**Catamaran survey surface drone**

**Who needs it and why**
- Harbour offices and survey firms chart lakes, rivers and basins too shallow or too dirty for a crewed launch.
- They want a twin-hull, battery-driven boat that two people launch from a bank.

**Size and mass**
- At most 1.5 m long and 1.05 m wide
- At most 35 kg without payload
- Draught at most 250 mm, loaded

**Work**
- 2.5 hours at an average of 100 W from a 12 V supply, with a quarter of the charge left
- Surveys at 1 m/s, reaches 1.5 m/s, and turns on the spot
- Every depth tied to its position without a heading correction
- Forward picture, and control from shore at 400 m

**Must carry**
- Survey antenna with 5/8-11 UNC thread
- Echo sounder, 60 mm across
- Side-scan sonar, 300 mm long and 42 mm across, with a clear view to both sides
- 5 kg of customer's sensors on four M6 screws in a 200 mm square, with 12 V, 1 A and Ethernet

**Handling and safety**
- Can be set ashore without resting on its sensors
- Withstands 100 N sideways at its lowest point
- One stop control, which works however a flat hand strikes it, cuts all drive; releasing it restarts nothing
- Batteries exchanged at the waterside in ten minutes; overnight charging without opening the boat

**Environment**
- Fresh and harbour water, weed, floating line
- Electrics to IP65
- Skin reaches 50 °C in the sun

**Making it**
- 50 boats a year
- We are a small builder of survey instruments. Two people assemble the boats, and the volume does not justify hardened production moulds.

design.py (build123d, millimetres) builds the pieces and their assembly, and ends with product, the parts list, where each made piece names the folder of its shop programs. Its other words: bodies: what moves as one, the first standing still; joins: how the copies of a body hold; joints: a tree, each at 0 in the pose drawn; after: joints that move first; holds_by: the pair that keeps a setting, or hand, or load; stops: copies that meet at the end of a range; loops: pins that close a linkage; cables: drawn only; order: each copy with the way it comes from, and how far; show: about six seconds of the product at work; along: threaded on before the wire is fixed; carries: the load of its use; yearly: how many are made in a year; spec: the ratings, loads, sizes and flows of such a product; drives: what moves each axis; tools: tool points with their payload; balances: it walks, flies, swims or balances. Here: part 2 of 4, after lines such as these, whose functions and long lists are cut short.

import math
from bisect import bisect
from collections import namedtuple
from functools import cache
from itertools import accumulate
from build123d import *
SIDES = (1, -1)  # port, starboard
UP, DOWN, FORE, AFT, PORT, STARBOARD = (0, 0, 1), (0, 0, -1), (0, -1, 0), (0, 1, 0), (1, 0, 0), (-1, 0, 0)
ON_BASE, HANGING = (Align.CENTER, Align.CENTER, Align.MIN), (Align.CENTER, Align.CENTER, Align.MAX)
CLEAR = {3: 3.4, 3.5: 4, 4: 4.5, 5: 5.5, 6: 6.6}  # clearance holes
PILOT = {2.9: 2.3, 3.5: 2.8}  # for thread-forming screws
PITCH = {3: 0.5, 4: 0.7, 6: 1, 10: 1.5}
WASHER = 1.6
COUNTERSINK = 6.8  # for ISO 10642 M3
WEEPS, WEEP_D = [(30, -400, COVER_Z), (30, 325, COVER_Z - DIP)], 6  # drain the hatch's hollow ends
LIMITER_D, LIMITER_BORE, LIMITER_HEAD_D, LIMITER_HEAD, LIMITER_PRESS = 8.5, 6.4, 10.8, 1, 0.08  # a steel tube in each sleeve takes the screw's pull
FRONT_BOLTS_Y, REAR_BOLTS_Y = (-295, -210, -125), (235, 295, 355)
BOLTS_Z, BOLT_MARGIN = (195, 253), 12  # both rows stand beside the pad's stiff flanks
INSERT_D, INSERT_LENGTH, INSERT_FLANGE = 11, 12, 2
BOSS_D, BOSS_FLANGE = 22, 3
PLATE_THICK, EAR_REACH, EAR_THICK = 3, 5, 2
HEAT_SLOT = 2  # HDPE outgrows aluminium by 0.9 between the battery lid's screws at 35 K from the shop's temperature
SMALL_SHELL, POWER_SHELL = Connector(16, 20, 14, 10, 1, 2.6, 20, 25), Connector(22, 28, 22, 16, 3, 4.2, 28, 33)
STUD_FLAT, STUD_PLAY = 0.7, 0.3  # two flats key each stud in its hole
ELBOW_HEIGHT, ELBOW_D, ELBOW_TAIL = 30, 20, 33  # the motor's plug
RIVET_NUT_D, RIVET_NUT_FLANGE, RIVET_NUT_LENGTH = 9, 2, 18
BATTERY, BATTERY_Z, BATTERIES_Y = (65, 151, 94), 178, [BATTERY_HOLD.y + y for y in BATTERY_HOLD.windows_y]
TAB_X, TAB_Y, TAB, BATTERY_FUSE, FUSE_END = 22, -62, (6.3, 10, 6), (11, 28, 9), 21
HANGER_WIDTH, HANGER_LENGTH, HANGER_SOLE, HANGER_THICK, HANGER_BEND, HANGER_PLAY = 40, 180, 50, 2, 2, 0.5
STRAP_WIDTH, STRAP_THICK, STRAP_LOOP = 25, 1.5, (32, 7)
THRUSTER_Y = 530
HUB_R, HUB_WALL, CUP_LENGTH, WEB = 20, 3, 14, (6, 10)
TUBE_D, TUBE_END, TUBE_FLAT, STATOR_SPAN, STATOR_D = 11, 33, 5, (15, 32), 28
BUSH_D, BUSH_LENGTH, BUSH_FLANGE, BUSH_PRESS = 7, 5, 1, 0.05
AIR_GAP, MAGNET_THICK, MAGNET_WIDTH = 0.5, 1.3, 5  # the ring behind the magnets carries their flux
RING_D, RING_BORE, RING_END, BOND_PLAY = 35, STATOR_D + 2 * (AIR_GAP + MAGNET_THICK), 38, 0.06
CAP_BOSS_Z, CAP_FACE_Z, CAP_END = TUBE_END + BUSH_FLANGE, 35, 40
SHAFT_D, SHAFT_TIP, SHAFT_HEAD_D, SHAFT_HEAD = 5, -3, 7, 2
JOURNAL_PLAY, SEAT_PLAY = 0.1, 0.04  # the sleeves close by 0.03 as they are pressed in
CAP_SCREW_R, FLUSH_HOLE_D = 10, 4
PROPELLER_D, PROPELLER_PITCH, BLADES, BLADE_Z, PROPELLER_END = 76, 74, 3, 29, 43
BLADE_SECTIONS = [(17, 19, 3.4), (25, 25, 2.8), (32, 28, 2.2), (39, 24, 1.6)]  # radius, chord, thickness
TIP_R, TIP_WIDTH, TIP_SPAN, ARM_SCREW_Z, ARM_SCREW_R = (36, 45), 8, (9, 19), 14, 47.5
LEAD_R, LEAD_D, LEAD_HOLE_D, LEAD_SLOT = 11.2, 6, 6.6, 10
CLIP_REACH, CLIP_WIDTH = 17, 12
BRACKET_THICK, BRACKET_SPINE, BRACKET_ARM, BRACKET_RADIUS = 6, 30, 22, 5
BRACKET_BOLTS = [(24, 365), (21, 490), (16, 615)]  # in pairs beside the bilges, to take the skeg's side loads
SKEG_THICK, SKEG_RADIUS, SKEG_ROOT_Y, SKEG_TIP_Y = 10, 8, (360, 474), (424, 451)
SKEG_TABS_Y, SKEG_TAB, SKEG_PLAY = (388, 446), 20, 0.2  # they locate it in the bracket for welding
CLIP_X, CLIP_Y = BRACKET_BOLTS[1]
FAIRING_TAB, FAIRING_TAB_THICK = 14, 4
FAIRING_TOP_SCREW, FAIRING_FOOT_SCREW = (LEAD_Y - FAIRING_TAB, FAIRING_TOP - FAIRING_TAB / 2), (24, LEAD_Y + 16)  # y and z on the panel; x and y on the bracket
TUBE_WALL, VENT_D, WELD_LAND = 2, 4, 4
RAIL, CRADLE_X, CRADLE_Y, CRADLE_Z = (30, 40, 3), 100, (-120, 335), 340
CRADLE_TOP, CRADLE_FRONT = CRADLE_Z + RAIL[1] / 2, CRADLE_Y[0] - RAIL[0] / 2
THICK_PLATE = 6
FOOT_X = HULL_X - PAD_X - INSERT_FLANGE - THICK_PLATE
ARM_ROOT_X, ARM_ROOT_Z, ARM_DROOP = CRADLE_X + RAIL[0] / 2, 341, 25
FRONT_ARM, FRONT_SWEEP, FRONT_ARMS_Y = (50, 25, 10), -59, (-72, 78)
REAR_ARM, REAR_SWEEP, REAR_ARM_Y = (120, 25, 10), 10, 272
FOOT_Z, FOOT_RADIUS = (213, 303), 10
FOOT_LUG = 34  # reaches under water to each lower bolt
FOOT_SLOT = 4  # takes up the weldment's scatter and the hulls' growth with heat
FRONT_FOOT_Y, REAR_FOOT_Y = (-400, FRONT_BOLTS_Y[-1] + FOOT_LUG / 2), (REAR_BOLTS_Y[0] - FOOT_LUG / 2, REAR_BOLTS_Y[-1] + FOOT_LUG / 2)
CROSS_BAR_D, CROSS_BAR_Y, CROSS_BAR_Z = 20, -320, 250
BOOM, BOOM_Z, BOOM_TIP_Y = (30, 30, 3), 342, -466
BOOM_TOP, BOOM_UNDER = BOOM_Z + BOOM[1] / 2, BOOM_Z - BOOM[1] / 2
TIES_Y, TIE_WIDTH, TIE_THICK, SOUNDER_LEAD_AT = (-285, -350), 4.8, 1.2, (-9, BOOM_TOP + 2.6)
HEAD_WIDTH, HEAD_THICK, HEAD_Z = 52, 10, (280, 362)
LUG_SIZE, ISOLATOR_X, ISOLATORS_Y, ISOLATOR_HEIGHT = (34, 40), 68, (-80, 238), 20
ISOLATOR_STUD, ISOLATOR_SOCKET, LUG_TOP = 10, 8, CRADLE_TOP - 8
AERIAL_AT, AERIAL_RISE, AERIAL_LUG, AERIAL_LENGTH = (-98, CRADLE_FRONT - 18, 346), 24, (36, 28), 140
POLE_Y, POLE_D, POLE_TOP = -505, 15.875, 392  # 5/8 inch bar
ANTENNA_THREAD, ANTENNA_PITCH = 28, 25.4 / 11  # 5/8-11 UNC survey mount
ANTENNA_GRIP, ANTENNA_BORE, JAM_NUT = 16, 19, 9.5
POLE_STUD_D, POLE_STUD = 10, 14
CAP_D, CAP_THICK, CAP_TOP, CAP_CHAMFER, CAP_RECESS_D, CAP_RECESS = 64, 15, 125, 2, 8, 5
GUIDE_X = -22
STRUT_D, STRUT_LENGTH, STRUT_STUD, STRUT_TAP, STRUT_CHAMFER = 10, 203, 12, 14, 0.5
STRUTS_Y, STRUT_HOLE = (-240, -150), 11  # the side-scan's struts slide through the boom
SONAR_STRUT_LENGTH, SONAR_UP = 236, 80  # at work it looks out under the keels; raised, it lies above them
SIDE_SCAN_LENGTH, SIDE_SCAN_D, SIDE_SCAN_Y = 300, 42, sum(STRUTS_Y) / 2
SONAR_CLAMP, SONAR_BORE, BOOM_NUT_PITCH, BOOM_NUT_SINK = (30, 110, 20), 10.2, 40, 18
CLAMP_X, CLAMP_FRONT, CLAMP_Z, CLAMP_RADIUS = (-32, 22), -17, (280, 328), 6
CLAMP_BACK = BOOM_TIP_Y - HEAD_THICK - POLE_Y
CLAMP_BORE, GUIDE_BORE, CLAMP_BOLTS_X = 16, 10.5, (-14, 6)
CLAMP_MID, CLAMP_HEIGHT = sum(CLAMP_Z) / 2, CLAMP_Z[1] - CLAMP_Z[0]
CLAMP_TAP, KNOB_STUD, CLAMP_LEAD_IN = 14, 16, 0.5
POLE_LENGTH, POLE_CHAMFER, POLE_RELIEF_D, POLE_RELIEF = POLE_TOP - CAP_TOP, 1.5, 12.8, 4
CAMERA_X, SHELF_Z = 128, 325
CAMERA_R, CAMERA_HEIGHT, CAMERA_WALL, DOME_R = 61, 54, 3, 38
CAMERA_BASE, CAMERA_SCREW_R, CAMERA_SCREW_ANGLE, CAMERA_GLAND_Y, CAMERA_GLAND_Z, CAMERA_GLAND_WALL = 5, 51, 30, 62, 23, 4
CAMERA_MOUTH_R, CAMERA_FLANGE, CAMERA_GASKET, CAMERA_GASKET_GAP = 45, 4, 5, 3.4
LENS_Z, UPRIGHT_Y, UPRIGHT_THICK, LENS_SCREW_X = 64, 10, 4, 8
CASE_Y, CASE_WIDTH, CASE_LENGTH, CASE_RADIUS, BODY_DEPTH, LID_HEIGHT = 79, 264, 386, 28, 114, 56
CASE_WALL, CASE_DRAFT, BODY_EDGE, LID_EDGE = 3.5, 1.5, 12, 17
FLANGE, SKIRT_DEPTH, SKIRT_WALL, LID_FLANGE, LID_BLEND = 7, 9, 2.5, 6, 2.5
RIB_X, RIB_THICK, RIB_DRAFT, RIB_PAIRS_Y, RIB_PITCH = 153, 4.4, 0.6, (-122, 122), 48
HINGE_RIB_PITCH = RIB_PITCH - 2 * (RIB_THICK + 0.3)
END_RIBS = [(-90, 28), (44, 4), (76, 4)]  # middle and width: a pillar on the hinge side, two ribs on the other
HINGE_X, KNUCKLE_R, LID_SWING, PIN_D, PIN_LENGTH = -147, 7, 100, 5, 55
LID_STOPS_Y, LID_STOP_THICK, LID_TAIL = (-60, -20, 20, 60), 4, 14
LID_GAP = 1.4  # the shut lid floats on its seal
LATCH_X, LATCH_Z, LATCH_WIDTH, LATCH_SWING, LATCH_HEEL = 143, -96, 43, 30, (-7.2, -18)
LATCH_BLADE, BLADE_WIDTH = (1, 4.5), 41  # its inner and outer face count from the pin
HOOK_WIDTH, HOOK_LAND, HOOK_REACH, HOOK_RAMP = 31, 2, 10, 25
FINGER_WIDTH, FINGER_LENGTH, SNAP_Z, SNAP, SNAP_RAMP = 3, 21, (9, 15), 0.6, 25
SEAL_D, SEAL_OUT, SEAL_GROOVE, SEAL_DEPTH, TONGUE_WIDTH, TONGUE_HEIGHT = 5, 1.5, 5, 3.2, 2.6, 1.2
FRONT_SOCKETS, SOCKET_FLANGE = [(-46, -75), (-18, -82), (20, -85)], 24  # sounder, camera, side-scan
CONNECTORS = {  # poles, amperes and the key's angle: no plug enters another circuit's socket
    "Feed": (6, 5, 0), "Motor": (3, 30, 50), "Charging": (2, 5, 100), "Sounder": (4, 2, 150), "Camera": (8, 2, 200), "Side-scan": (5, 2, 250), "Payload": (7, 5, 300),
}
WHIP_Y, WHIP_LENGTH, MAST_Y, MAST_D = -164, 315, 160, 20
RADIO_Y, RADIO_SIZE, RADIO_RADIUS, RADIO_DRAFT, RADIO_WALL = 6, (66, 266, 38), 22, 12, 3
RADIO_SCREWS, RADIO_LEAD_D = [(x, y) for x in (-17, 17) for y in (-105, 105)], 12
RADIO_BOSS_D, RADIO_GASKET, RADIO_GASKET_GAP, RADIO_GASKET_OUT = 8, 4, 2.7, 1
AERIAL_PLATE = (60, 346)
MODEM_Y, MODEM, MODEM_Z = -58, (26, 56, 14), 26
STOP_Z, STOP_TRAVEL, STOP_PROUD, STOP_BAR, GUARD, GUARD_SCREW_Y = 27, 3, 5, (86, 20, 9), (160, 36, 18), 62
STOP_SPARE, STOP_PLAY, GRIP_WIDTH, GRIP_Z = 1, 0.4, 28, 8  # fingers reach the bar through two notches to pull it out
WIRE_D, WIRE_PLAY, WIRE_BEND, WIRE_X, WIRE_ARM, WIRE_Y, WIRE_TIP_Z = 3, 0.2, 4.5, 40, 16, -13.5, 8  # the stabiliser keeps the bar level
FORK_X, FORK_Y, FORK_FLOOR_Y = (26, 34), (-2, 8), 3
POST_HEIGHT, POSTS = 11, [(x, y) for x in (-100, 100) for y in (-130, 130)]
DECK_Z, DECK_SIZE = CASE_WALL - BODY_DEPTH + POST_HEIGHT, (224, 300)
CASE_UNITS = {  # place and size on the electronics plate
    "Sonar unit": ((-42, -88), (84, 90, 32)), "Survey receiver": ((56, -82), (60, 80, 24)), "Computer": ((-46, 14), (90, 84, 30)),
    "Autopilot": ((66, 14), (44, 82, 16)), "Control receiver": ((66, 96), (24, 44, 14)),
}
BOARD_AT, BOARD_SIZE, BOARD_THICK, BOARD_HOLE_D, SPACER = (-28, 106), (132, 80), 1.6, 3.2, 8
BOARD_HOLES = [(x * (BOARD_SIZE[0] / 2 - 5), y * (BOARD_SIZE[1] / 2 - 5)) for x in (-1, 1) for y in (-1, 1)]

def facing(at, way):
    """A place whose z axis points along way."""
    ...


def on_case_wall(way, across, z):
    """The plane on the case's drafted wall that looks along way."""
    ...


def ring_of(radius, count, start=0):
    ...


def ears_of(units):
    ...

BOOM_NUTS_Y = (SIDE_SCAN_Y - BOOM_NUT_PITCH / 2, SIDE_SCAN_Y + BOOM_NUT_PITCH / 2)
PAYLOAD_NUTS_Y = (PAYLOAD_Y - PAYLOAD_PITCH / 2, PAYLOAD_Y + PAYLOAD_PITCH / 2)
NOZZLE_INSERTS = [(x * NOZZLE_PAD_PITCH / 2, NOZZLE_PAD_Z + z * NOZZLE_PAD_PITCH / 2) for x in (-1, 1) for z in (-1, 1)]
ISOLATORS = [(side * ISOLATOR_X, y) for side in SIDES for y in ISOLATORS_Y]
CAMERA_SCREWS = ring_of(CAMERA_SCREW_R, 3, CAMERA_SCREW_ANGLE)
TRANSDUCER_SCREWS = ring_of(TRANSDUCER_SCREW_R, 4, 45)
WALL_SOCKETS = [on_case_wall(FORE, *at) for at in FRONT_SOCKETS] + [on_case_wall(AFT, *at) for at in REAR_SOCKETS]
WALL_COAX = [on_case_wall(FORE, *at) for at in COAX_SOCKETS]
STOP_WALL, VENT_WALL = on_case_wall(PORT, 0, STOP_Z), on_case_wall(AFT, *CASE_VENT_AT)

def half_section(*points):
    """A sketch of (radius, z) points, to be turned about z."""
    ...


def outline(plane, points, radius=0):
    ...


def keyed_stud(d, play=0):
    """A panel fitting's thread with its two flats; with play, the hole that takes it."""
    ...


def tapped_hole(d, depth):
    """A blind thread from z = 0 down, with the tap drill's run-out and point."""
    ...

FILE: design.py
def propeller(hand):
    with BuildPart() as blade:
        for r, chord, thick in BLADE_SECTIONS:
            with BuildSketch(Plane.YZ.offset(r)):
                with Locations((0, BLADE_Z)):
                    Ellipse(chord / 2, thick / 2, rotation=hand * math.degrees(math.atan(PROPELLER_PITCH / (2 * math.pi * r))))
        loft()
        Cylinder(PROPELLER_D / 2, PROPELLER_END, align=ON_BASE, rotation=(0, 0, 180), mode=Mode.INTERSECT)
    with BuildPart() as screw:
        with Locations((0, 0, STATOR_SPAN[0])):
            Cylinder(HUB_R, PROPELLER_END - STATOR_SPAN[0], align=ON_BASE, rotation=(0, 0, 60))
        with PolarLocations(0, BLADES):
            add(blade.part)
        bore = RING_D / 2 + 0.15
        revolve(half_section((0, 0), (bore + 0.5, 0), (bore + 0.5, STATOR_SPAN[0]), (bore, STATOR_SPAN[0] + 0.5), (bore, CAP_END), (0, CAP_END)), Axis.Z, mode=Mode.SUBTRACT)
        with Locations((0, 0, PROPELLER_END)):
            Hole(SHAFT_HEAD_D / 2 + 0.5)
            with Locations(*ring_of(CAP_SCREW_R, 2)):
                CounterSinkHole(CLEAR[3] / 2, COUNTERSINK / 2, counter_sink_angle=90)
            with Locations(*ring_of(CAP_SCREW_R, 2, 90)):
                Hole(FLUSH_HOLE_D / 2)
    return screw.part


def make_port_propeller():
    return propeller(-1)


def make_starboard_propeller():
    return propeller(1)


ROTOR_CAP_PROFILE = [(5, CAP_BOSS_Z), (5, CAP_FACE_Z), (RING_BORE / 2 - 0.3, CAP_FACE_Z), ((RING_BORE - BOND_PLAY) / 2, CAP_FACE_Z + 0.6), ((RING_BORE - BOND_PLAY) / 2, RING_END), (RING_D / 2, RING_END), (RING_D / 2, CAP_END)]
JOURNAL_R, SEAT_R = (SHAFT_D - JOURNAL_PLAY) / 2, (SHAFT_D - SEAT_PLAY) / 2
ROTOR_SHAFT_PROFILE = [(SHAFT_D / 2 - 0.5, SHAFT_TIP), (JOURNAL_R, SHAFT_TIP + 0.5), (JOURNAL_R, CAP_BOSS_Z), (SEAT_R, CAP_BOSS_Z + 0.5), (SEAT_R, CAP_END), (SHAFT_HEAD_D / 2, CAP_END), (SHAFT_HEAD_D / 2, CAP_END + SHAFT_HEAD)]
CAP_BORE_CHAMFER = 0.5


def make_rotor_cap():
    with BuildPart() as cap:
        revolve(half_section((0, CAP_BOSS_Z), *ROTOR_CAP_PROFILE, (0, CAP_END)), Axis.Z)
        with Locations((0, 0, CAP_END)):
            CounterSinkHole(SHAFT_D / 2, SHAFT_D / 2 + CAP_BORE_CHAMFER, counter_sink_angle=90)
        with Locations(*ring_of(CAP_SCREW_R, 2)):
            Hole(3 / 2, CAP_END)
        with Locations(*ring_of(CAP_SCREW_R, 2, 90)):
            Hole(FLUSH_HOLE_D / 2, CAP_END)
    return cap.part


def make_rotor_shaft():
    with BuildPart() as shaft:
        revolve(half_section((0, SHAFT_TIP), *ROTOR_SHAFT_PROFILE, (0, CAP_END + SHAFT_HEAD)), Axis.Z)
    return shaft.part


BRACKET_TAPS, BRACKET_SINKS = [(side * FAIRING_FOOT_SCREW[0], FAIRING_FOOT_SCREW[1]) for side in SIDES], [(x, THRUSTER_Y + z) for x, z in NOZZLE_INSERTS]


def make_thruster_bracket():
    """A shoe under the keel that carries skeg and thruster; x and y are the hull's."""
    (_, front), *_, (_, back) = BRACKET_BOLTS
    with BuildPart() as bracket:
        with BuildSketch() as sketch:
            with Locations((0, (front + back) / 2)):
                Rectangle(BRACKET_SPINE, back - front)
            for x, y in BRACKET_BOLTS:
                with Locations((0, y)):
                    SlotCenterToCenter(2 * x, BRACKET_ARM)
            with Locations((0, FAIRING_FOOT_SCREW[1])):  # ears for the lead's guard, on either hull
                SlotCenterToCenter(2 * FAIRING_FOOT_SCREW[0], FAIRING_TAB - 2)
            fillet([v for v in sketch.vertices() if math.isclose(abs(v.X), BRACKET_SPINE / 2) and v.Y < THRUSTER_Y], BRACKET_RADIUS)
            with Locations(*[(0, y) for y in SKEG_TABS_Y]):
                Rectangle(SKEG_THICK + 2 * SKEG_PLAY, SKEG_TAB + 2 * SKEG_PLAY, mode=Mode.SUBTRACT)
            with Locations(*[(way * x, y) for x, y in BRACKET_BOLTS[::2] for way in SIDES]):  # the keel outgrows it; the middle pair locates it
                SlotCenterToCenter(HEAT_SLOT, CLEAR[6], rotation=90, mode=Mode.SUBTRACT)
        extrude(amount=BRACKET_THICK)
        with Locations((-CLIP_X, CLIP_Y), (CLIP_X, CLIP_Y), (0, THRUSTER_Y + ARM_SCREW_Z)):  # the last is the way to the top arm's screw
            Hole(CLEAR[6] / 2)
        with Locations(*BRACKET_TAPS):
            Hole(4 / 2)
        with Locations(*[(x, y, BRACKET_THICK) for x, y in BRACKET_SINKS]):
            CounterSinkHole(CLEAR[3] / 2, COUNTERSINK / 2, counter_sink_angle=90)
    return bracket.part


# Frame
def tube_vent(section, length, end):
    """Place and diameter of the vent in a tube's underside. A drooping arm has it beside the weld at its low end, where it drains the bore"""
    mitre, bevel = (math.radians(angle) for angle in end)
    if not bevel:
        return length / 2, VENT_D
    return length - math.tan(bevel) * section[1] / 2 - (WELD_LAND + WEEP_D / 2) / math.cos(mitre), WEEP_D


def sawn_tube(section, length, start=(0, 0), end=(0, 0)):
    """A tube along x from 0, its ends cut by mitre and bevel, with a vent in its underside."""
    (width, height, radius), (vent_x, vent_d) = section, tube_vent(section, length, end)
    with BuildPart() as tube:
        with BuildSketch(Plane.YZ.offset(-2 * width)):
            RectangleRounded(width, height, radius)
            RectangleRounded(width - 2 * TUBE_WALL, height - 2 * TUBE_WALL, radius - TUBE_WALL, mode=Mode.SUBTRACT)
        extrude(amount=length + 4 * width)
        for x, cut, keep in ((0, start, Keep.TOP), (length, end, Keep.BOTTOM)):
            split(bisect_by=Plane(origin=(x, 0, 0), z_dir=(1, *(-math.tan(math.radians(a)) for a in cut))), keep=keep)
        with Locations((vent_x, 0, -height / 2)):
            Hole(vent_d / 2, TUBE_WALL + 1)
    return tube.part


def arm_tube(section, sweep_angle):
    """An arm that droops from the cradle to a foot and sweeps forward or aft, cut upright at both ends."""
    droop, swept = math.radians(ARM_DROOP), math.radians(sweep_angle)
    cut = (sweep_angle, -math.degrees(math.atan(math.tan(droop) / math.cos(swept))))
    return section, (FOOT_X - ARM_ROOT_X) / (math.cos(droop) * math.cos(swept)), cut, cut


def arm_place(side, y, sweep_angle):
    return Pos(side * ARM_ROOT_X, y, ARM_ROOT_Z) * Rot(0, 0, 90 - 90 * side) * Rot(0, ARM_DROOP, 0) * Rot(0, 0, side * sweep_angle)


TUBES = {
    "cradle_rail": (RAIL, CRADLE_Y[1] - CRADLE_Y[0], (45, 0), (-45, 0)),
    "cradle_end": (RAIL, 2 * CRADLE_X, (45, 0), (-45, 0)),
    "port_front_arm": arm_tube(FRONT_ARM, FRONT_SWEEP),
    "starboard_front_arm": arm_tube(FRONT_ARM, -FRONT_SWEEP),
    "port_rear_arm": arm_tube(REAR_ARM, REAR_SWEEP),
    "starboard_rear_arm": arm_tube(REAR_ARM, -REAR_SWEEP),
    "boom": (BOOM, CRADLE_FRONT - BOOM_TIP_Y, (0, 0), (0, 0)),
}


def make_cradle_rail():
    with BuildPart() as rail:
        add(sawn_tube(*TUBES["cradle_rail"]))
        with Locations(*[(y - CRADLE_Y[0], 0, -RAIL[1] / 2) for y in PAYLOAD_NUTS_Y]):
            Hole(RIVET_NUT_D / 2, TUBE_WALL + 1)
    return rail.part


def make_cradle_end():
    return sawn_tube(*TUBES["cradle_end"])


def make_port_front_arm():
    return sawn_tube(*TUBES["port_front_arm"])


def make_starboard_front_arm():
    return sawn_tube(*TUBES["starboard_front_arm"])


def make_port_rear_arm():
    return sawn_tube(*TUBES["port_rear_arm"])


def make_starboard_rear_arm():
    return sawn_tube(*TUBES["starboard_rear_arm"])


def make_boom():
    with BuildPart() as boom:
        add(sawn_tube(*TUBES["boom"]))
        with Locations(*[(y - BOOM_TIP_Y, 0, -BOOM[1] / 2) for y in STRUTS_Y]):
            Hole(STRUT_HOLE / 2)
        with Locations(*[(y - BOOM_TIP_Y, 0, -BOOM[1] / 2) for y in BOOM_NUTS_Y]):
            Hole(RIVET_NUT_D / 2, TUBE_WALL + 1)
    return boom.part


def make_cross_bar():
    with BuildPart() as bar:
        with BuildSketch(Plane.YZ):
            Circle(CROSS_BAR_D / 2)
            Circle(CROSS_BAR_D / 2 - TUBE_WALL, mode=Mode.SUBTRACT)
        extrude(amount=FOOT_X, both=True)
        with Locations((0, 0, -CROSS_BAR_D / 2)):
            Hole(VENT_D / 2, TUBE_WALL + 2)
    return bar.part


def foot(span, bolts_y):
    with BuildPart() as plate:
        with BuildSketch() as sketch:
            with Locations((sum(span) / 2, sum(FOOT_Z) / 2)):
                Rectangle(span[1] - span[0], FOOT_Z[1] - FOOT_Z[0])
            with Locations(*[(y, BOLTS_Z[0] - BOLT_MARGIN) for y in bolts_y]):
                Rectangle(FOOT_LUG, BOLTS_Z[1] - BOLTS_Z[0], align=(Align.CENTER, Align.MIN))
            fillet(sketch.vertices(), FOOT_RADIUS)
            with Locations(*[(y, z) for y in bolts_y for z in BOLTS_Z]):
                SlotCenterToCenter(FOOT_SLOT, CLEAR[6], mode=Mode.SUBTRACT)
        extrude(amount=THICK_PLATE)
    return plate.part


def make_front_foot():
    return foot(FRONT_FOOT_Y, FRONT_BOLTS_Y)


def make_rear_foot():
    return foot(REAR_FOOT_Y, REAR_BOLTS_Y)


def make_arch():
    """Stands on the cross bar; it carries the boom in a notch, and the camera's shelf."""
    sole, notch = CROSS_BAR_Z + CROSS_BAR_D / 2, BOOM[0] / 2 + 0.2
    with BuildPart() as arch:
        extrude(outline(Plane.XY, [(-138, sole), (-112, sole), (-88, 310), (-notch, BOOM_UNDER - 12), (notch, BOOM_UNDER - 12), (54, 304), (76, sole), (144, sole), (144, SHELF_Z), (62, SHELF_Z),
                                   (notch, BOOM_Z + 6), (notch, BOOM_UNDER), (-notch, BOOM_UNDER), (-notch, BOOM_Z + 6), (-102, 332)]), THICK_PLATE, dir=UP)
    return arch.part


def make_camera_shelf():
    with BuildPart() as shelf:
        Cylinder(CAMERA_R, THICK_PLATE, align=ON_BASE)
        with Locations(*CAMERA_SCREWS):
            Hole(CLEAR[3.5] / 2)
    return shelf.part


def make_boom_head():
    with BuildPart() as head:
        with BuildSketch():
            with Locations((0, sum(HEAD_Z) / 2)):
                RectangleRounded(HEAD_WIDTH, HEAD_Z[1] - HEAD_Z[0], 5)
        extrude(amount=HEAD_THICK)
        with Locations(*[(x, CLAMP_MID) for x in CLAMP_BOLTS_X]):
            Hole(CLEAR[6] / 2)
    return head.part


def lug(size, thick, hole_d):
    """A tab whose edge at +x is welded on, with a hole in its middle."""
    with BuildPart() as tab:
        with BuildSketch() as sketch:
            Rectangle(*size)
            fillet(sketch.vertices().group_by(Axis.X)[0], 8)
        extrude(amount=thick)
        Hole(hole_d / 2)
    return tab.part


def make_case_lug():
    return lug(LUG_SIZE, THICK_PLATE, 6)


def make_aerial_lug():
    return lug(AERIAL_LUG, THICK_PLATE, 12.5)


# Sounder pole and struts
def stud_profile(d, length, bar_d):
    """A threaded end from its tip at z = -length to the shoulder at z = 0, with its relief."""
    relief = d / 2 - 0.75 * PITCH[d]
    return [(relief, -length), (d / 2, 0.75 * PITCH[d] - length), (d / 2, -2 * PITCH[d]), (relief, -2 * PITCH[d]), (relief, 0), (bar_d / 2, 0)]


def make_pole():
    r, neck = POLE_D / 2, POLE_LENGTH - ANTENNA_THREAD
    with BuildPart() as pole:
        revolve(half_section((0, -POLE_STUD), *stud_profile(POLE_STUD_D, POLE_STUD, POLE_D), (r, neck - POLE_RELIEF), (POLE_RELIEF_D / 2, neck - POLE_RELIEF), (POLE_RELIEF_D / 2, neck), (r, neck),
                             (r, POLE_LENGTH - POLE_CHAMFER), (r - POLE_CHAMFER, POLE_LENGTH), (0, POLE_LENGTH)), Axis.Z)
    return pole.part


def strut(length):
    with BuildPart() as rod:
        revolve(half_section((0, -STRUT_STUD), *stud_profile(6, STRUT_STUD, STRUT_D), (STRUT_D / 2, length - STRUT_CHAMFER), (STRUT_D / 2 - STRUT_CHAMFER, length), (0, length)), Axis.Z)
        with Locations((0, 0, length)):
            add(tapped_hole(6, STRUT_TAP), mode=Mode.SUBTRACT)
    return rod.part


def make_strut():
    return strut(STRUT_LENGTH)


def make_sonar_strut():
    return strut(SONAR_STRUT_LENGTH)


def make_transducer_cap():
    with BuildPart() as cap:
        Cylinder(CAP_D / 2, CAP_THICK, align=HANGING)
        chamfer(cap.edges().filter_by(GeomType.CIRCLE).sort_by(Axis.Z)[-1], CAP_CHAMFER)
        Hole(POLE_STUD_D / 2)
        with Locations((GUIDE_X, 0)):
            Hole(6 / 2)
        with Locations(*TRANSDUCER_SCREWS):
            CounterBoreHole(CLEAR[4] / 2, CAP_RECESS_D / 2, CAP_RECESS)
    return cap.part


def clamp_sketch():
    with BuildSketch() as sketch:
        with Locations((CLAMP_X[0], CLAMP_FRONT)):
            Rectangle(CLAMP_X[1] - CLAMP_X[0], CLAMP_BACK - CLAMP_FRONT, align=Align.MIN)
        fillet(sketch.vertices(), CLAMP_RADIUS / 2)
    return sketch.sketch


def make_pole_clamp():
    with BuildPart() as clamp:
        extrude(clamp_sketch(), CLAMP_HEIGHT / 2, both=True)
        for x, d in ((0, CLAMP_BORE), (GUIDE_X, GUIDE_BORE)):
            with Locations(facing((x, 0, CLAMP_HEIGHT / 2), UP), facing((x, 0, -CLAMP_HEIGHT / 2), DOWN)):
                CounterSinkHole(d / 2, d / 2 + CLAMP_LEAD_IN, counter_sink_angle=90)
        with Locations(facing((0, 0, 0), FORE)):  # thread for the knob, whose tip bears on the pole
            Cylinder(6 / 2, -CLAMP_FRONT, align=ON_BASE, mode=Mode.SUBTRACT)
        with Locations(*[facing((x, CLAMP_BACK, 0), AFT) for x in CLAMP_BOLTS_X]):
            add(tapped_hole(6, CLAMP_TAP), mode=Mode.SUBTRACT)
    return clamp.part


SONAR_BORES = [(y - SIDE_SCAN_Y, d) for y, d in zip(STRUTS_Y, (SONAR_BORE, GUIDE_BORE))]


def make_sonar_clamp():
    """A length of flat bar under the boom: a knob clamps the front strut in it, and the rear one keeps the side-scan in line."""
    width, _, height = SONAR_CLAMP
    with BuildPart() as clamp:
        Box(*SONAR_CLAMP)
        for y, d in SONAR_BORES:
            with Locations(facing((0, y, height / 2), UP), facing((0, y, -height / 2), DOWN)):
                CounterSinkHole(d / 2, d / 2 + CLAMP_LEAD_IN, counter_sink_angle=90)
        with Locations(*[(0, y - SIDE_SCAN_Y, height / 2) for y in BOOM_NUTS_Y]):  # sunk for the rivet nuts' heads
            CounterSinkHole(CLEAR[6] / 2, BOOM_NUT_SINK / 2, counter_sink_angle=90)
        with Locations(facing((0, SONAR_BORES[0][0], 0), STARBOARD)):  # thread for the knob
            Cylinder(6 / 2, width / 2, align=ON_BASE, mode=Mode.SUBTRACT)
    return clamp.part


# Camera
def camera_section(inset):
    r, top = CAMERA_R - inset, CAMERA_HEIGHT - inset
    with BuildSketch(Plane.XZ) as sketch:
        with BuildLine():
            side = Line((r, 0), (r, 14))
            Bezier(side @ 1, (r, 30), (r - 6, top), (r - 15 + inset / 2, top))
            Polyline((r - 15 + inset / 2, top), (0, top), (0, 0), (r, 0))
        make_face()
    return sketch.sketch


def make_camera_housing():
    with BuildPart() as housing:
        revolve(camera_section(0), Axis.Z)
        revolve(camera_section(CAMERA_WALL), Axis.Z, mode=Mode.SUBTRACT)
        chamfer(housing.edges().group_by(Axis.Z)[0].sort_by(SortBy.RADIUS)[0], 1)
        Hole(DOME_R + 0.3)
        with BuildSketch(Plane.XY.offset(CAMERA_BASE + CAMERA_GASKET_GAP)):  # flange for the gasket
            Circle(CAMERA_R - 1)
            Circle(CAMERA_MOUTH_R, mode=Mode.SUBTRACT)
        extrude(amount=CAMERA_FLANGE)
        with Locations((0, 0, CAMERA_BASE + CAMERA_GASKET_GAP)):
            with PolarLocations(CAMERA_SCREW_R, 3, CAMERA_SCREW_ANGLE):
                Cylinder(4.5, 13, align=ON_BASE)
                Hole(PILOT[3.5] / 2, 10)
        with Locations(facing((0, CAMERA_GLAND_Y - CAMERA_GLAND_WALL, CAMERA_GLAND_Z), AFT)):
            with Locations((0, 0, CAMERA_GLAND_WALL)):
                Cylinder(12.5, 8, align=HANGING)
            Cylinder(10, 8, align=HANGING, mode=Mode.SUBTRACT)  # seat of the gland's nut
            Hole(12.3 / 2, CAMERA_GLAND_WALL)
    return housing.part


CAMERA_BASE_R = CAMERA_R - CAMERA_WALL - 0.4


def make_camera_gasket():
    """It surrounds each screw, too."""
    with BuildPart() as gasket:
        with BuildSketch():
            Circle(CAMERA_BASE_R)
            Circle(CAMERA_MOUTH_R, mode=Mode.SUBTRACT)
        extrude(amount=CAMERA_GASKET)
        with Locations(*CAMERA_SCREWS):
            Hole(CLEAR[3.5] / 2)
    return gasket.part


def make_camera_base():
    with BuildPart() as base:
        Cylinder(CAMERA_BASE_R, CAMERA_BASE, align=ON_BASE)
        chamfer(base.edges().filter_by(GeomType.CIRCLE).sort_by(Axis.Z)[-1], 0.5)
        with Locations((0, 0, CAMERA_BASE)):
            Hole(CAMERA_MOUTH_R - 1, CAMERA_BASE - CAMERA_WALL)
        with Locations((0, UPRIGHT_Y, 0)):
            Box(26, UPRIGHT_THICK, LENS_Z + 10, align=(Align.CENTER, Align.MIN, Align.MIN))
        extrude(outline(Plane.YZ, [(UPRIGHT_Y, 0), (UPRIGHT_Y - 24, 0), (UPRIGHT_Y, LENS_Z - 16)]), CAMERA_WALL / 2, both=True)
        with Locations(*CAMERA_SCREWS):
            Hole(CLEAR[3.5] / 2)
        with Locations(*[facing((x, UPRIGHT_Y, LENS_Z), AFT) for x in (-LENS_SCREW_X, LENS_SCREW_X)]):
            Hole(CLEAR[3] / 2, UPRIGHT_THICK)
    return base.part


# Case
def case_plan(out, z=0):
    with BuildSketch(Plane.XY.offset(z)) as sketch:
        RectangleRounded(CASE_WIDTH + 2 * out, CASE_LENGTH + 2 * out, CASE_RADIUS + out)
    return sketch.sketch


def case_tub(height, edge, inset=0):
    """The drafted block of the lid, or of the body if the height is negative."""
    with BuildPart() as tub:
        extrude(case_plan(-inset), height - math.copysign(inset, height), taper=CASE_DRAFT)
        fillet(tub.edges().group_by(Axis.Z)[-1 if height > 0 else 0], edge - inset)
    return tub.part


def case_rib(points, thick=RIB_THICK, knuckle=False):
    """A rib of that (x, z) outline, drafted both ways from the joint."""
    reach = max(abs(z) for _, z in points) + 1
    tip = thick / 2 - reach * math.tan(math.radians(RIB_DRAFT))
    with BuildPart() as rib:
        with BuildSketch(Plane.XZ):
            Polygon(*points, align=None)
            if knuckle:
                with Locations((HINGE_X, 0)):
                    Circle(KNUCKLE_R)
        extrude(amount=thick, both=True)
        extrude(outline(Plane.YZ, [(thick / 2, 0), (tip, reach), (-tip, reach), (-thick / 2, 0), (-tip, -reach), (tip, -reach)]), CASE_LENGTH, both=True, mode=Mode.INTERSECT)
    return rib.part


def rib_places(pitch):
    return [(0, y + way * pitch / 2) for y in RIB_PAIRS_Y for way in (-1, 1)]


def to_starboard(points):
    return [(-x, z) for x, z in reversed(points)]

@cache
def body_moulding():
    root, foot_x, end = CASE_WIDTH / 2 - BODY_EDGE - 4, RIB_X - 3, CASE_LENGTH / 2
    rib = [(root, 0), (root, 1 - BODY_DEPTH), (foot_x - 8, 1 - BODY_DEPTH), (foot_x, LATCH_Z - 8), (RIB_X, 0)]
    rest = 40 * math.tan(math.radians(LID_SWING - 90))
    with BuildPart() as body:
        extrude(case_plan(FLANGE), -SKIRT_DEPTH, taper=CASE_DRAFT)
        extrude(case_plan(FLANGE - SKIRT_WALL, -SKIRT_DEPTH), SKIRT_DEPTH - CASE_WALL, taper=CASE_DRAFT, mode=Mode.SUBTRACT)
        add(case_tub(-BODY_DEPTH, BODY_EDGE))
        with Locations(*rib_places(RIB_PITCH)):
            add(case_rib(rib))
            add(case_rib(to_starboard(rib), knuckle=True))
        with Locations(*[(0, y) for y in LID_STOPS_Y]):  # the open lid's tails rest on these
            add(case_rib([(-root, 0), (HINGE_X - LID_GAP, 0), (HINGE_X - LID_GAP + rest, -40), (-root, -70)], LID_STOP_THICK))
        with BuildSketch():  # the tongue that presses into the seal
            add(case_plan(SEAL_OUT + TONGUE_WIDTH / 2))
            add(case_plan(SEAL_OUT - TONGUE_WIDTH / 2), mode=Mode.SUBTRACT)
        extrude(amount=TONGUE_HEIGHT, taper=CASE_DRAFT)
        for angle in (90, -90):
            for x, width in END_RIBS:
                with Locations(Location((x, 0, 0), (0, 0, angle))):
                    add(case_rib([(end - 10, -1), (end - 10, 16 - BODY_DEPTH), (end + 2, 22 - BODY_DEPTH), (end + FLANGE - 1, -1)], width))
        add(case_tub(-BODY_DEPTH, BODY_EDGE, CASE_WALL), mode=Mode.SUBTRACT)
        with Locations(*[(x, y, DECK_Z) for x, y in POSTS]):
            Cone(4.2, 4, POST_HEIGHT, align=HANGING)
            Hole(PILOT[3.5] / 2, POST_HEIGHT)
    return body.part


BODY_HOLES = [(wall, 12) for wall in (*WALL_COAX, VENT_WALL)] + [(Plane(origin=(x, y - CASE_Y, -BODY_DEPTH), z_dir=DOWN), CLEAR[6]) for x, y in ISOLATORS]
LID_HOLES = [(STOP_WALL, 16), *((on_case_wall(PORT, y, STOP_Z), CLEAR[3.5]) for y in (-GUARD_SCREW_Y, GUARD_SCREW_Y)),
             *((Plane(origin=(0, y, LID_HEIGHT)), d) for y, d in ((WHIP_Y, 12), (MAST_Y, 16), (0, RADIO_LEAD_D))), *((Plane(origin=(x, RADIO_Y + y, LID_HEIGHT)), CLEAR[3.5]) for x, y in RADIO_SCREWS)]
PIN_FIT, PIN_RUN = PIN_D - 0.1, PIN_D + 0.2


def make_case_body():
    with BuildPart() as body:
        add(body_moulding())
        with BuildSketch(*WALL_SOCKETS):
            add(keyed_stud(SMALL_SHELL.stud, STUD_PLAY))
        extrude(amount=CASE_WALL + 1, both=True, mode=Mode.SUBTRACT)
        for wall, d in BODY_HOLES:
            with Locations(wall):
                Hole(d / 2, CASE_WALL + 1)
        with Locations(*[facing((x, y, z), AFT) for x, z in ((HINGE_X, 0), (LATCH_X, LATCH_Z)) for y in RIB_PAIRS_Y]):
            Hole(PIN_FIT / 2, PIN_LENGTH / 2)
    return body.part


@cache
def lid_moulding():
    root, top, edge = CASE_WIDTH / 2 - 40, LID_HEIGHT + 3, CASE_WIDTH / 2 + FLANGE
    rib = [(root, 0), (RIB_X, 0), (RIB_X - 2, 24), (RIB_X - 10, top - 8), (RIB_X - 20, top), (root + 8, top), (root, LID_HEIGHT - 1)]
    slope = 1 / math.tan(math.radians(SNAP_RAMP))
    crest_x, crest_y = LATCH_X + LATCH_BLADE[1] + SNAP * slope, LATCH_WIDTH / 2 - SNAP
    with BuildPart() as lid:
        extrude(case_plan(FLANGE), LID_FLANGE, taper=CASE_DRAFT)
        extrude(case_plan(LID_BLEND, LID_FLANGE), LID_BLEND + 0.5, taper=45)  # the wall flares into the flange
        add(case_tub(LID_HEIGHT, LID_EDGE))
        with Locations(*rib_places(RIB_PITCH)):
            add(case_rib(rib))
        with Locations(*rib_places(HINGE_RIB_PITCH)):
            add(case_rib(to_starboard(rib), knuckle=True))
        with Locations(*[(0, y) for y in LID_STOPS_Y]):
            add(case_rib([(HINGE_X - LID_TAIL, 0), (HINGE_X - LID_TAIL + 1, 10), (-root, 44), (-root, 0)], LID_STOP_THICK))
        with Locations(*[(0, y) for y in RIB_PAIRS_Y]):  # ledges for the latches' hooks, straight over their pins
            add(case_rib([(edge - 2, 0), (LATCH_X, 0), (LATCH_X, LID_FLANGE), (edge - 2, LID_FLANGE)], RIB_PITCH))
        for y in RIB_PAIRS_Y:  # beads on the ribs, for the latches' fingers
            for way in (-1, 1):
                bead = [(crest_x, y + way * crest_y), *((crest_x + run * 2 * SNAP * slope, y + way * (crest_y + 2 * SNAP)) for run in (-1, 1))]
                extrude(outline(Plane.XY.offset(SNAP_Z[0]), bead), SNAP_Z[1] - SNAP_Z[0], dir=UP)
        add(case_tub(LID_HEIGHT, LID_EDGE, CASE_WALL), mode=Mode.SUBTRACT)
        with BuildSketch():
            add(case_plan(SEAL_OUT + SEAL_GROOVE / 2))
            add(case_plan(SEAL_OUT - SEAL_GROOVE / 2), mode=Mode.SUBTRACT)
        extrude(amount=SEAL_DEPTH, taper=CASE_DRAFT, mode=Mode.SUBTRACT)
    return lid.part


def make_case_lid():
    with BuildPart() as lid:
        add(lid_moulding())
        for wall, d in LID_HOLES:
            with Locations(wall):
                Hole(d / 2, CASE_WALL + 1)
        with Locations(*[facing((HINGE_X, y, -LID_GAP), AFT) for y in RIB_PAIRS_Y]):
            Hole(PIN_RUN / 2, PIN_LENGTH / 2)
    return lid.part


def make_latch():
    """Turns about its origin: its hook ramps the lid down, two spring fingers snap behind the lid's beads, and its heel stops it on the case."""
    seat, (inner, outer) = LID_GAP + LID_FLANGE - LATCH_Z, LATCH_BLADE
    nose, tip = seat + (HOOK_REACH - HOOK_LAND) * math.tan(math.radians(HOOK_RAMP)), LID_GAP + SNAP_Z[1] - LATCH_Z
    with BuildPart() as latch:
        with BuildSketch(Plane.XZ):
            Circle(KNUCKLE_R)
            Polygon((-4, 0), LATCH_HEEL, (LATCH_HEEL[0] + 3, LATCH_HEEL[1]), (KNUCKLE_R - 1, 0), align=None)
        extrude(amount=LATCH_WIDTH / 2, both=True)
        with Locations((inner, 0)):
            Box(outer - inner, BLADE_WIDTH, tip - FINGER_LENGTH, align=(Align.MIN, Align.CENTER, Align.MIN))
        extrude(outline(Plane.XZ, [(inner, 0), (outer, 0), (outer, seat + 2), (outer + 4, seat + 12), (outer + 1, seat + 12), (inner, seat + 6.5),
                                   (-HOOK_REACH, nose + 2), (-HOOK_REACH, nose), (-HOOK_LAND, seat), (inner, seat)]), HOOK_WIDTH / 2, both=True)
        for width, length in ((BLADE_WIDTH, FINGER_LENGTH), (LATCH_WIDTH, SNAP_Z[1] - SNAP_Z[0])):  # the fingers, and their nubs
            with Locations(((inner + outer) / 2, 0, tip)):
                with GridLocations(0, width - FINGER_WIDTH, 1, 2):
                    Box(outer - inner, FINGER_WIDTH, length, align=HANGING)
        with Locations(facing((0, 0, 0), AFT)):
            Hole(PIN_RUN / 2)
    return latch.part


STOP_BAR_Z, WIRE_Z = GUARD[2] - STOP_BAR[2] + STOP_PROUD, (WIRE_D + WIRE_PLAY) / 2


def wire_tilt(travel):
    return math.degrees(math.asin((WIRE_TIP_Z - travel - WIRE_Z) / WIRE_ARM))


def make_stop_guard():
    """On the lid's wall: z points out, and the cheeks reach up round the lid's edge."""
    length, height, depth = GUARD
    with BuildPart() as guard:
        with BuildSketch():
            RectangleRounded(length, height, 5)
        extrude(amount=depth, taper=8)
        for x in (5 - length / 2, length / 2 - 13):
            extrude(outline(Plane.YZ.offset(x), [(0, 0), (0, depth - 1), (14, depth - 1), (34, 0), (34, -18), (30, -18), (24, -4)]), 8, dir=PORT)
        with Locations(STOP_WALL.location.inverse()):
            add(case_tub(LID_HEIGHT + 0.4, LID_EDGE - 1), mode=Mode.SUBTRACT)
        with BuildSketch():
            RectangleRounded(STOP_BAR[0] + 2 * STOP_PLAY, STOP_BAR[1] + 2 * STOP_PLAY, 5 + STOP_PLAY)
        extrude(amount=depth, mode=Mode.SUBTRACT)
        with Locations((0, 0, GRIP_Z)):
            Box(GRIP_WIDTH, height, depth, align=ON_BASE, mode=Mode.SUBTRACT)
        with Locations((0, WIRE_Y - WIRE_Z)):  # groove for the stabiliser's axle, and room for its arms
            Box(2 * WIRE_X, 2 * WIRE_Z, 2 * WIRE_Z, align=(Align.CENTER, Align.MIN, Align.MIN), mode=Mode.SUBTRACT)
            with GridLocations(2 * (WIRE_X + WIRE_Z + STOP_PLAY - WIRE_BEND), 0, 2, 1):
                Box(2 * WIRE_BEND, WIRE_ARM, WIRE_TIP_Z, align=(Align.CENTER, Align.MIN, Align.MIN), mode=Mode.SUBTRACT)
        with Locations((-GUARD_SCREW_Y, 0), (GUARD_SCREW_Y, 0)):
            Hole(PILOT[3.5] / 2, 12)
    return guard.part


def make_stop_bar():
    fork = STOP_BAR_Z - STOP_TRAVEL - STOP_SPARE
    with BuildPart() as bar:
        with BuildSketch():
            RectangleRounded(*STOP_BAR[:2], 5)
        extrude(amount=STOP_BAR[2])
        fillet(bar.edges().group_by(Axis.Z)[-1], 2)
        Hole(4.1, 6)
        with Locations((0, sum(FORK_Y) / 2)):  # forks for the stabiliser's tips
            with GridLocations(sum(FORK_X), 0, 2, 1):
                Box(FORK_X[1] - FORK_X[0], FORK_Y[1] - FORK_Y[0], fork, align=HANGING)
        with BuildSketch(Plane.YZ):
            SlotCenterPoint((FORK_Y[0], WIRE_TIP_Z - STOP_BAR_Z), (FORK_FLOOR_Y, WIRE_TIP_Z - STOP_BAR_Z), WIRE_D + WIRE_PLAY)
        extrude(amount=FORK_X[1], both=True, mode=Mode.SUBTRACT)
    return bar.part


def stabiliser_path():
    half = [(WIRE_X, 0), (WIRE_X, WIRE_ARM), (FORK_X[0], WIRE_ARM)]
    with BuildLine() as path:
        FilletPolyline(*((-x, y) for x, y in reversed(half)), *half, radius=WIRE_BEND)
    return path.wire()


def make_stop_stabiliser():
    """Its axle lies along x; the two arms make both ends of the bar go in together."""
    path = stabiliser_path()
    with BuildPart() as wire:
        with BuildSketch(path ^ 0):
            Circle(WIRE_D / 2)
        sweep(path=path)
    return wire.part


def radio_block(inset):
    width, length, height = RADIO_SIZE
    with BuildPart() as block:
        with BuildSketch():
            RectangleRounded(width - 2 * inset, length - 2 * inset, RADIO_RADIUS - inset)
        extrude(amount=height - inset, taper=RADIO_DRAFT)
        fillet(block.edges().group_by(Axis.Z)[-1], 5 - inset)
    return block.part


MODEM_SCREWS = ears_of({"Modem": ((0, MODEM_Y), MODEM)})


def make_radio_box():
    roof = RADIO_SIZE[2] - RADIO_WALL
    with BuildPart() as box:
        add(radio_block(0))
        add(radio_block(RADIO_WALL), mode=Mode.SUBTRACT)
        split(bisect_by=Plane.XY.offset(RADIO_GASKET_GAP))  # the rim stands on the gasket, the bosses on the lid
        with Locations(*RADIO_SCREWS):
            Cylinder(RADIO_BOSS_D / 2, roof + 1, align=ON_BASE)
            Hole(PILOT[3.5] / 2, 12)
        with Locations(*[(x, y, MODEM_Z) for x, y in MODEM_SCREWS]):
            Cylinder(3.5, roof - MODEM_Z + 1, align=ON_BASE)
            Hole(PILOT[2.9] / 2, 9)
    return box.part


def make_radio_gasket():
    with BuildPart() as gasket:
        with BuildSketch():
            RectangleRounded(*(size + 2 * RADIO_GASKET_OUT for size in RADIO_SIZE[:2]), RADIO_RADIUS + RADIO_GASKET_OUT)
        extrude(amount=RADIO_GASKET)
        with Locations(*RADIO_SCREWS):
            Hole(RADIO_BOSS_D / 2 + 0.1)
        with Locations((0, -RADIO_Y)):
            Hole(RADIO_LEAD_D / 2)
    return gasket.part


def make_aerial_plate():
    """Backs the lid under mast, whip and radio box."""
    with BuildPart() as plate:
        with BuildSketch():
            RectangleRounded(*AERIAL_PLATE, 6)
        extrude(amount=PLATE_THICK)
        for y, d in ((WHIP_Y, 12.5), (MAST_Y, 16.5), (0, RADIO_LEAD_D + 6)):
            with Locations((0, y)):
                Hole(d / 2)
        with Locations(*[(x, RADIO_Y + y) for x, y in RADIO_SCREWS]):
            Hole(CLEAR[4] / 2)
    return plate.part


DECK_TAPS = ears_of(CASE_UNITS) + [(BOARD_AT[0] + x, BOARD_AT[1] + y) for x, y in BOARD_HOLES]


def make_electronics_plate():
    with BuildPart() as plate:
        with BuildSketch():
            RectangleRounded(*DECK_SIZE, 12)
        extrude(amount=PLATE_THICK)
        with Locations(*POSTS):
            Hole(CLEAR[3.5] / 2)
        with Locations(*DECK_TAPS):
            Hole(3 / 2)
    return plate.part


def make_power_board():
    with BuildPart() as board:
        Box(*BOARD_SIZE, BOARD_THICK, align=ON_BASE)
        with Locations(*BOARD_HOLES):
            Hole(BOARD_HOLE_D / 2)
    return board.part


# Bought parts
def turned(*points):
    with BuildPart() as part:
        revolve(half_section(*points), Axis.Z)
    return part.part


def hexagon(across_flats, z):
    with BuildSketch(Plane.XY.offset(z)) as sketch:
        RegularPolygon(across_flats / 2, 6, major_radius=False)
    return sketch.sketch


def screw(d, length, head, key):
    """head: its outline from the shank's end up to the axis."""
    tip = 0.12 * d
    with BuildPart() as part:
        revolve(half_section((0, -length), (d / 2 - tip, -length), (d / 2, tip - length), *head), Axis.Z)
        extrude(hexagon(key, head[-1][1]), -0.35 * d, mode=Mode.SUBTRACT)
    return part.part


def make_cap_screw(d, length):
    r = {4: 3.5, 6: 5}[d]
    return screw(d, length, [(d / 2, 0), (r, 0), (r, 0.9 * d), (0.9 * r, d), (0, d)], d - 1)


def make_button_screw(d, length):
    r, key = {3: (2.85, 2), 4: (3.8, 2.5), 6: (5.25, 4)}[d]
    return screw(d, length, [(d / 2, 0), (r, 0), (r, 0.08 * d), (0.8 * r, 0.33 * d), (0.45 * r, 0.55 * d), (0, 0.55 * d)], key)


def make_countersunk_screw(length):
    return screw(3, length, [(1.5, -1.86), (3.36, 0), (0, 0)], 2)


def make_set_screw(d, length):
    return screw(d, length, [(d / 2, 0), (0, 0)], d / 2)


def make_thumb_screw():
    # the knurl of its rim is left off
    return turned((0, -16), (1.9, -16), (2.5, -15.4), (2.5, 0), (9.6, 0), (10, 0.4), (10, 3.6), (9.6, 4), (0, 4))


def make_rivet_nut():
    # the bulge that it gets when it is set is left off
    r, end = RIVET_NUT_D / 2, -RIVET_NUT_LENGTH
    return turned((0, end), (r - 1, end), (r, end + 1), (r, 0), (6.5, 0), (6.5, RIVET_NUT_FLANGE), (3, RIVET_NUT_FLANGE), (3, end + 2), (0, end + 2))


def make_tapping_screw(d, length):
    r = 0.94 * d
    return turned((0, -length), (0.1 * d, -length), (d / 2, 0.8 * d - length), (d / 2, 0), (r, 0), (r, 0.45 * d), (0.65 * r, 0.83 * d), (0, 0.83 * d))


def make_ring(bore, outside, thick):
    return turned((bore / 2, 0), (outside / 2, 0), (outside / 2, thick), (bore / 2, thick))


def make_hinge_pin():
    # its outer end is knurled to 5.2 and bites into the rib
    r = PIN_D / 2
    return turned((0, 0), (r - 0.4, 0), (r, 0.4), (r, PIN_LENGTH - 0.4), (r - 0.4, PIN_LENGTH), (0, PIN_LENGTH))


def make_lock_nut(d):
    with BuildPart() as nut:
        extrude(hexagon(d + 4, 0), 4)
        Hole(d / 2)
    return nut.part


def make_jam_nut():
    with BuildPart() as nut:
        extrude(hexagon(23.8, 0), JAM_NUT)
        Hole(POLE_D / 2)
    return nut.part


def make_lead_clip():
    """A P-clip: its doubled tail lies under a screw's head, its loop at +x."""
    r = LEAD_D / 2
    with BuildPart() as clip:
        with BuildSketch(Plane.XZ):
            with Locations((-CLIP_WIDTH / 2, 0)):
                Rectangle(CLIP_WIDTH / 2 + CLIP_REACH, WASHER, align=Align.MIN)
            with Locations((CLIP_REACH, r + WASHER)):
                Circle(r + WASHER - 0.2)
                Circle(r, mode=Mode.SUBTRACT)
        extrude(amount=CLIP_WIDTH / 2, both=True)
        Hole(6.4 / 2)
    return clip.part


def make_spacer():
    with BuildPart() as spacer:
        extrude(hexagon(5.5, 0), SPACER)
        Cylinder(1.5, 5, align=HANGING)
        with Locations((0, 0, SPACER)):
            Hole(1.5, 6)
    return spacer.part


def make_blind_insert():
    r = INSERT_D / 2
    return turned((0, -INSERT_LENGTH), (r - 0.5, -INSERT_LENGTH), (r, 0.5 - INSERT_LENGTH), (r, 0), (9, 0), (9, INSERT_FLANGE), (3, INSERT_FLANGE), (3, 1 - INSERT_LENGTH), (0, 1 - INSERT_LENGTH))


def make_hull_boss():
    return turned((8, -8), (BOSS_D / 2 - 0.5, -8), (BOSS_D / 2, -7.5), (BOSS_D / 2, 0), (14, 0), (14, BOSS_FLANGE), (8, BOSS_FLANGE))


def make_heat_insert(d, length):
    return turned((d / 2, -length), (d / 2 + 0.5, -length), (d / 2 + 0.5, 0), (d / 2, 0))


def make_limiter(length):
    r, neck = (LIMITER_D + LIMITER_PRESS) / 2, length - LIMITER_HEAD
    return turned((LIMITER_BORE / 2, 0), (r - 0.3, 0), (r, 0.3), (r, neck), (LIMITER_HEAD_D / 2, neck), (LIMITER_HEAD_D / 2, length), (LIMITER_BORE / 2, length))


def make_drain_plug():
    with BuildPart() as plug:
        revolve(half_section((0, -10), (8, -10), (8, 0), (12, 0), (12, 3), (0, 3)), Axis.Z)
        Box(20, 4, 11, align=ON_BASE)
    return plug.part


def make_gland():
    d, flats, top, bore = 12, 15, 22, 6.5
    with BuildPart() as gland:
        revolve(half_section((0, -8), (d / 2, -8), (d / 2, 0), (d / 2 - 0.4, 0), (d / 2 - 0.4, 5.5), (flats * 0.555, 5.5), (flats * 0.555, top - 5), (flats * 0.4, top), (0, top)), Axis.Z)
        extrude(hexagon(flats, 0), 3.5)
        Hole(bore / 2)
    return gland.part


PLUG_END, COAX_END, SOCKET_BACK = 46, 32, -12


def make_socket(circuit, square=False, shell=SMALL_SHELL):
    poles, _, key = CONNECTORS[circuit]
    flange, coupling, insert = shell.flange / 2, shell.coupling / 2, shell.insert / 2
    with BuildPart() as socket:
        revolve(half_section((0, 0), (flange, 0), (flange, 3), (coupling, 3), (coupling, 11), (insert, 11), (insert, 5), (0, 5)), Axis.Z)
        extrude(keyed_stud(shell.stud), -SOCKET_BACK, dir=DOWN)
        if square:
            with BuildSketch():
                RectangleRounded(SOCKET_FLANGE, SOCKET_FLANGE, 3)
            extrude(amount=3)
        with Locations((0, 0, 5)):
            with PolarLocations(insert - 0.5, 1, key):
                Box(1.5, 1.5, 6, align=ON_BASE)
            with PolarLocations(shell.contact_r, poles):
                Hole(shell.contact / 2, 3 * shell.contact)
    return socket.part


def make_plug():
    # its keyed insert and its pins are left off
    return turned((7, 4), (10, 4), (10, 17), (8.5, 18), (8.5, 33), (5, PLUG_END), (0, PLUG_END), (0, 11), (7, 11))


def make_motor_plug():
    """An elbow, whose tail clamps the lead and points along x; its keyed insert and its pins are left off"""
    ring, coupling, r = POWER_SHELL.ring / 2, POWER_SHELL.coupling / 2, ELBOW_D / 2
    with BuildPart() as plug:
        revolve(half_section((coupling, 4), (ring, 4), (ring, 17), (r + 1, 18), (r + 1, ELBOW_HEIGHT + r - 2), (r - 3, ELBOW_HEIGHT + r + 2), (0, ELBOW_HEIGHT + r + 2), (0, 11), (coupling, 11)), Axis.Z)
        with Locations(facing((0, 0, ELBOW_HEIGHT), PORT)):
            add(turned((0, 0), (r - 1, 0), (r - 1, ELBOW_TAIL - 6), (r / 2, ELBOW_TAIL), (0, ELBOW_TAIL)))
    return plug.part


def make_socket_cap():
    return turned((7, 4), (9, 4), (9, 14), (0, 14), (0, 11), (7, 11))


def make_coax_socket():
    return turned((0, SOCKET_BACK), (6, SOCKET_BACK), (6, 0), (8, 0), (8, 2), (5.5, 2), (5.5, 11), (0, 11))


def make_coax_plug():
    return turned((5.5, 4), (7.5, 4), (7.5, 17), (4.5, 19), (3.5, COAX_END), (0, COAX_END), (0, 11), (5.5, 11))


def make_vent(d):
    r = d / 2
    with BuildPart() as vent:
        revolve(half_section((0, -10), (r, -10), (r, 0), (r + 2, 0), (r + 2, 5), (r, 7), (0, 7)), Axis.Z)
        extrude(hexagon(d + 5, 0), 3)
    return vent.part


SWITCH_BACK = -24


def make_main_switch():
    with BuildPart() as switch:
        revolve(half_section((0, SWITCH_BACK), (7, SWITCH_BACK), (7, 0), (10, 0), (10, 4), (7, 4), (6, 9), (0, 9)), Axis.Z)
        extrude(keyed_stud(SMALL_SHELL.stud), -SOCKET_BACK, dir=DOWN)
    return switch.part


def make_stop_switch():
    return turned((0, -24), (7, -24), (7, -14), (8, -14), (8, 0), (9.5, 0), (9.5, 4), (4.1, 4), (4.1, 0), (5.6, 0), (5.6, -2 - STOP_TRAVEL), (0, -2 - STOP_TRAVEL))


def make_stop_plunger():
    return turned((0, -2), (5.5, -2), (5.5, 0), (4, 0), (4, STOP_BAR_Z + 6), (0, STOP_BAR_Z + 6))


def make_isolator():
    return turned((0, -ISOLATOR_STUD), (3, -ISOLATOR_STUD), (3, 0), (10, 0), (10, ISOLATOR_HEIGHT), (3, ISOLATOR_HEIGHT), (3, ISOLATOR_HEIGHT - ISOLATOR_SOCKET), (0, ISOLATOR_HEIGHT - ISOLATOR_SOCKET))


def make_clamp_knob():
    with BuildPart() as knob:
        revolve(half_section((0, -KNOB_STUD), (2, -KNOB_STUD), (2, 1 - KNOB_STUD), (3, 1.5 - KNOB_STUD), (3, 0), (6, 0), (6, 10), (12.5, 10), (12.5, 17), (10, 19), (0, 19)), Axis.Z)
        with PolarLocations(15, 6):
            Hole(4.5)
    return knob.part


def make_battery():
    with BuildPart() as battery:
        Box(*BATTERY, align=ON_BASE)
        with Locations((-TAB_X, TAB_Y, BATTERY[2]), (TAB_X, TAB_Y, BATTERY[2])):
            Box(*TAB, align=ON_BASE)
    return battery.part


def make_battery_fuse():
    """Its receptacle springs on the plus tab; its lead leaves aft."""
    with BuildPart() as fuse:
        with Locations((0, FUSE_END - BATTERY_FUSE[1] / 2)):
            Box(*BATTERY_FUSE, align=ON_BASE)
        fillet(fuse.edges().filter_by(Axis.Y).group_by(Axis.Z)[-1], 2)
        Box(TAB[0] - 0.04, *TAB[1:], align=ON_BASE, mode=Mode.SUBTRACT)
    return fuse.part


def make_battery_strap():
    """Goes round battery and hanger, and has a loop on top to lift them by."""
    height = BATTERY[2] + HANGER_THICK
    with BuildPart() as strap:
        with BuildSketch(Plane.XZ):
            with Locations((0, BATTERY[2] + STRAP_THICK)):
                Ellipse(STRAP_LOOP[0] / 2, STRAP_LOOP[1])
                Ellipse(STRAP_LOOP[0] / 2 - STRAP_THICK, STRAP_LOOP[1] - STRAP_THICK, mode=Mode.SUBTRACT)
            with Locations((0, height / 2 - HANGER_THICK)):
                RectangleRounded(BATTERY[0] + 2 * STRAP_THICK, height + 2 * STRAP_THICK, STRAP_THICK)
                Rectangle(BATTERY[0], height, mode=Mode.SUBTRACT)
        extrude(amount=STRAP_WIDTH / 2, both=True)
    return strap.part


def make_cable_tie():
    x, z = SOUNDER_LEAD_AT
    with BuildSketch() as bundle:
        with Locations((0, BOOM_Z)):
            RectangleRounded(*BOOM)
        Polygon((x - 5, BOOM_TOP - 2), (0, BOOM_Z), (BOOM[0] / 2 - 4, BOOM_TOP), (x + 1.5, z + 2.7), (x - 1.5, z + 2.7), align=None)
    with BuildPart() as tie:
        with BuildSketch(Plane.XZ):
            add(bundle.sketch)
            offset(amount=TIE_THICK)
            add(bundle.sketch, mode=Mode.SUBTRACT)
        extrude(amount=TIE_WIDTH / 2, both=True)
    return tie.part


def make_unit(width, length, height):
    """A cased electronic unit with two screw ears; its keyed sockets are left off"""
    with BuildPart() as unit:
        Box(width, length, height, align=ON_BASE)
        fillet(unit.edges().filter_by(Axis.Z), 3)
        chamfer(unit.edges().group_by(Axis.Z)[-1], 1)
        with BuildSketch():
            SlotCenterToCenter(width + 2 * EAR_REACH, 8)
        extrude(amount=EAR_THICK)
        with GridLocations(width + 2 * EAR_REACH, 0, 2, 1):
            Hole(CLEAR[3] / 2)
    return unit.part


def make_motor_stator():
    with BuildPart() as stator:
        with BuildSketch(Plane.XY.offset(STATOR_SPAN[0])):
            Circle(TUBE_D / 2 + 0.05)
            split(bisect_by=Plane.YZ.offset(TUBE_FLAT + 0.05), keep=Keep.BOTTOM)
        bore = extrude(amount=STATOR_SPAN[1] - STATOR_SPAN[0], mode=Mode.PRIVATE)
        with Locations((0, 0, STATOR_SPAN[0])):
            Cylinder(STATOR_D / 2, STATOR_SPAN[1] - STATOR_SPAN[0], align=ON_BASE)
            with PolarLocations(STATOR_D / 2, 12, 15):  # slots between the teeth
                Box(3, 1.5, STATOR_SPAN[1], align=ON_BASE, mode=Mode.SUBTRACT)
        add(bore, mode=Mode.SUBTRACT)
    return stator.part


def make_motor_rotor():
    with BuildPart() as rotor:
        revolve(half_section((RING_BORE / 2, STATOR_SPAN[0]), (RING_D / 2, STATOR_SPAN[0]), (RING_D / 2, RING_END), (RING_BORE / 2, RING_END)), Axis.Z)
        with Locations((0, 0, STATOR_SPAN[0])):
            with PolarLocations(STATOR_D / 2 + AIR_GAP, 14):  # magnets
                Box(MAGNET_THICK + 0.2, MAGNET_WIDTH, STATOR_SPAN[1] - STATOR_SPAN[0], align=(Align.MIN, Align.CENTER, Align.MIN))
    return rotor.part


def make_sleeve_bearing():
    return turned((SHAFT_D / 2, BUSH_FLANGE - BUSH_LENGTH), ((BUSH_D + BUSH_PRESS) / 2, BUSH_FLANGE - BUSH_LENGTH), ((BUSH_D + BUSH_PRESS) / 2, 0), (5.5, 0), (5.5, BUSH_FLANGE), (SHAFT_D / 2, BUSH_FLANGE))


def make_collar(bore, outside, width, screw_d):
    with BuildPart() as collar:
        add(make_ring(bore, outside, width))
        with Locations(facing((outside / 2, 0, width / 2), PORT)):
            Hole(screw_d / 2, outside / 2)
    return collar.part
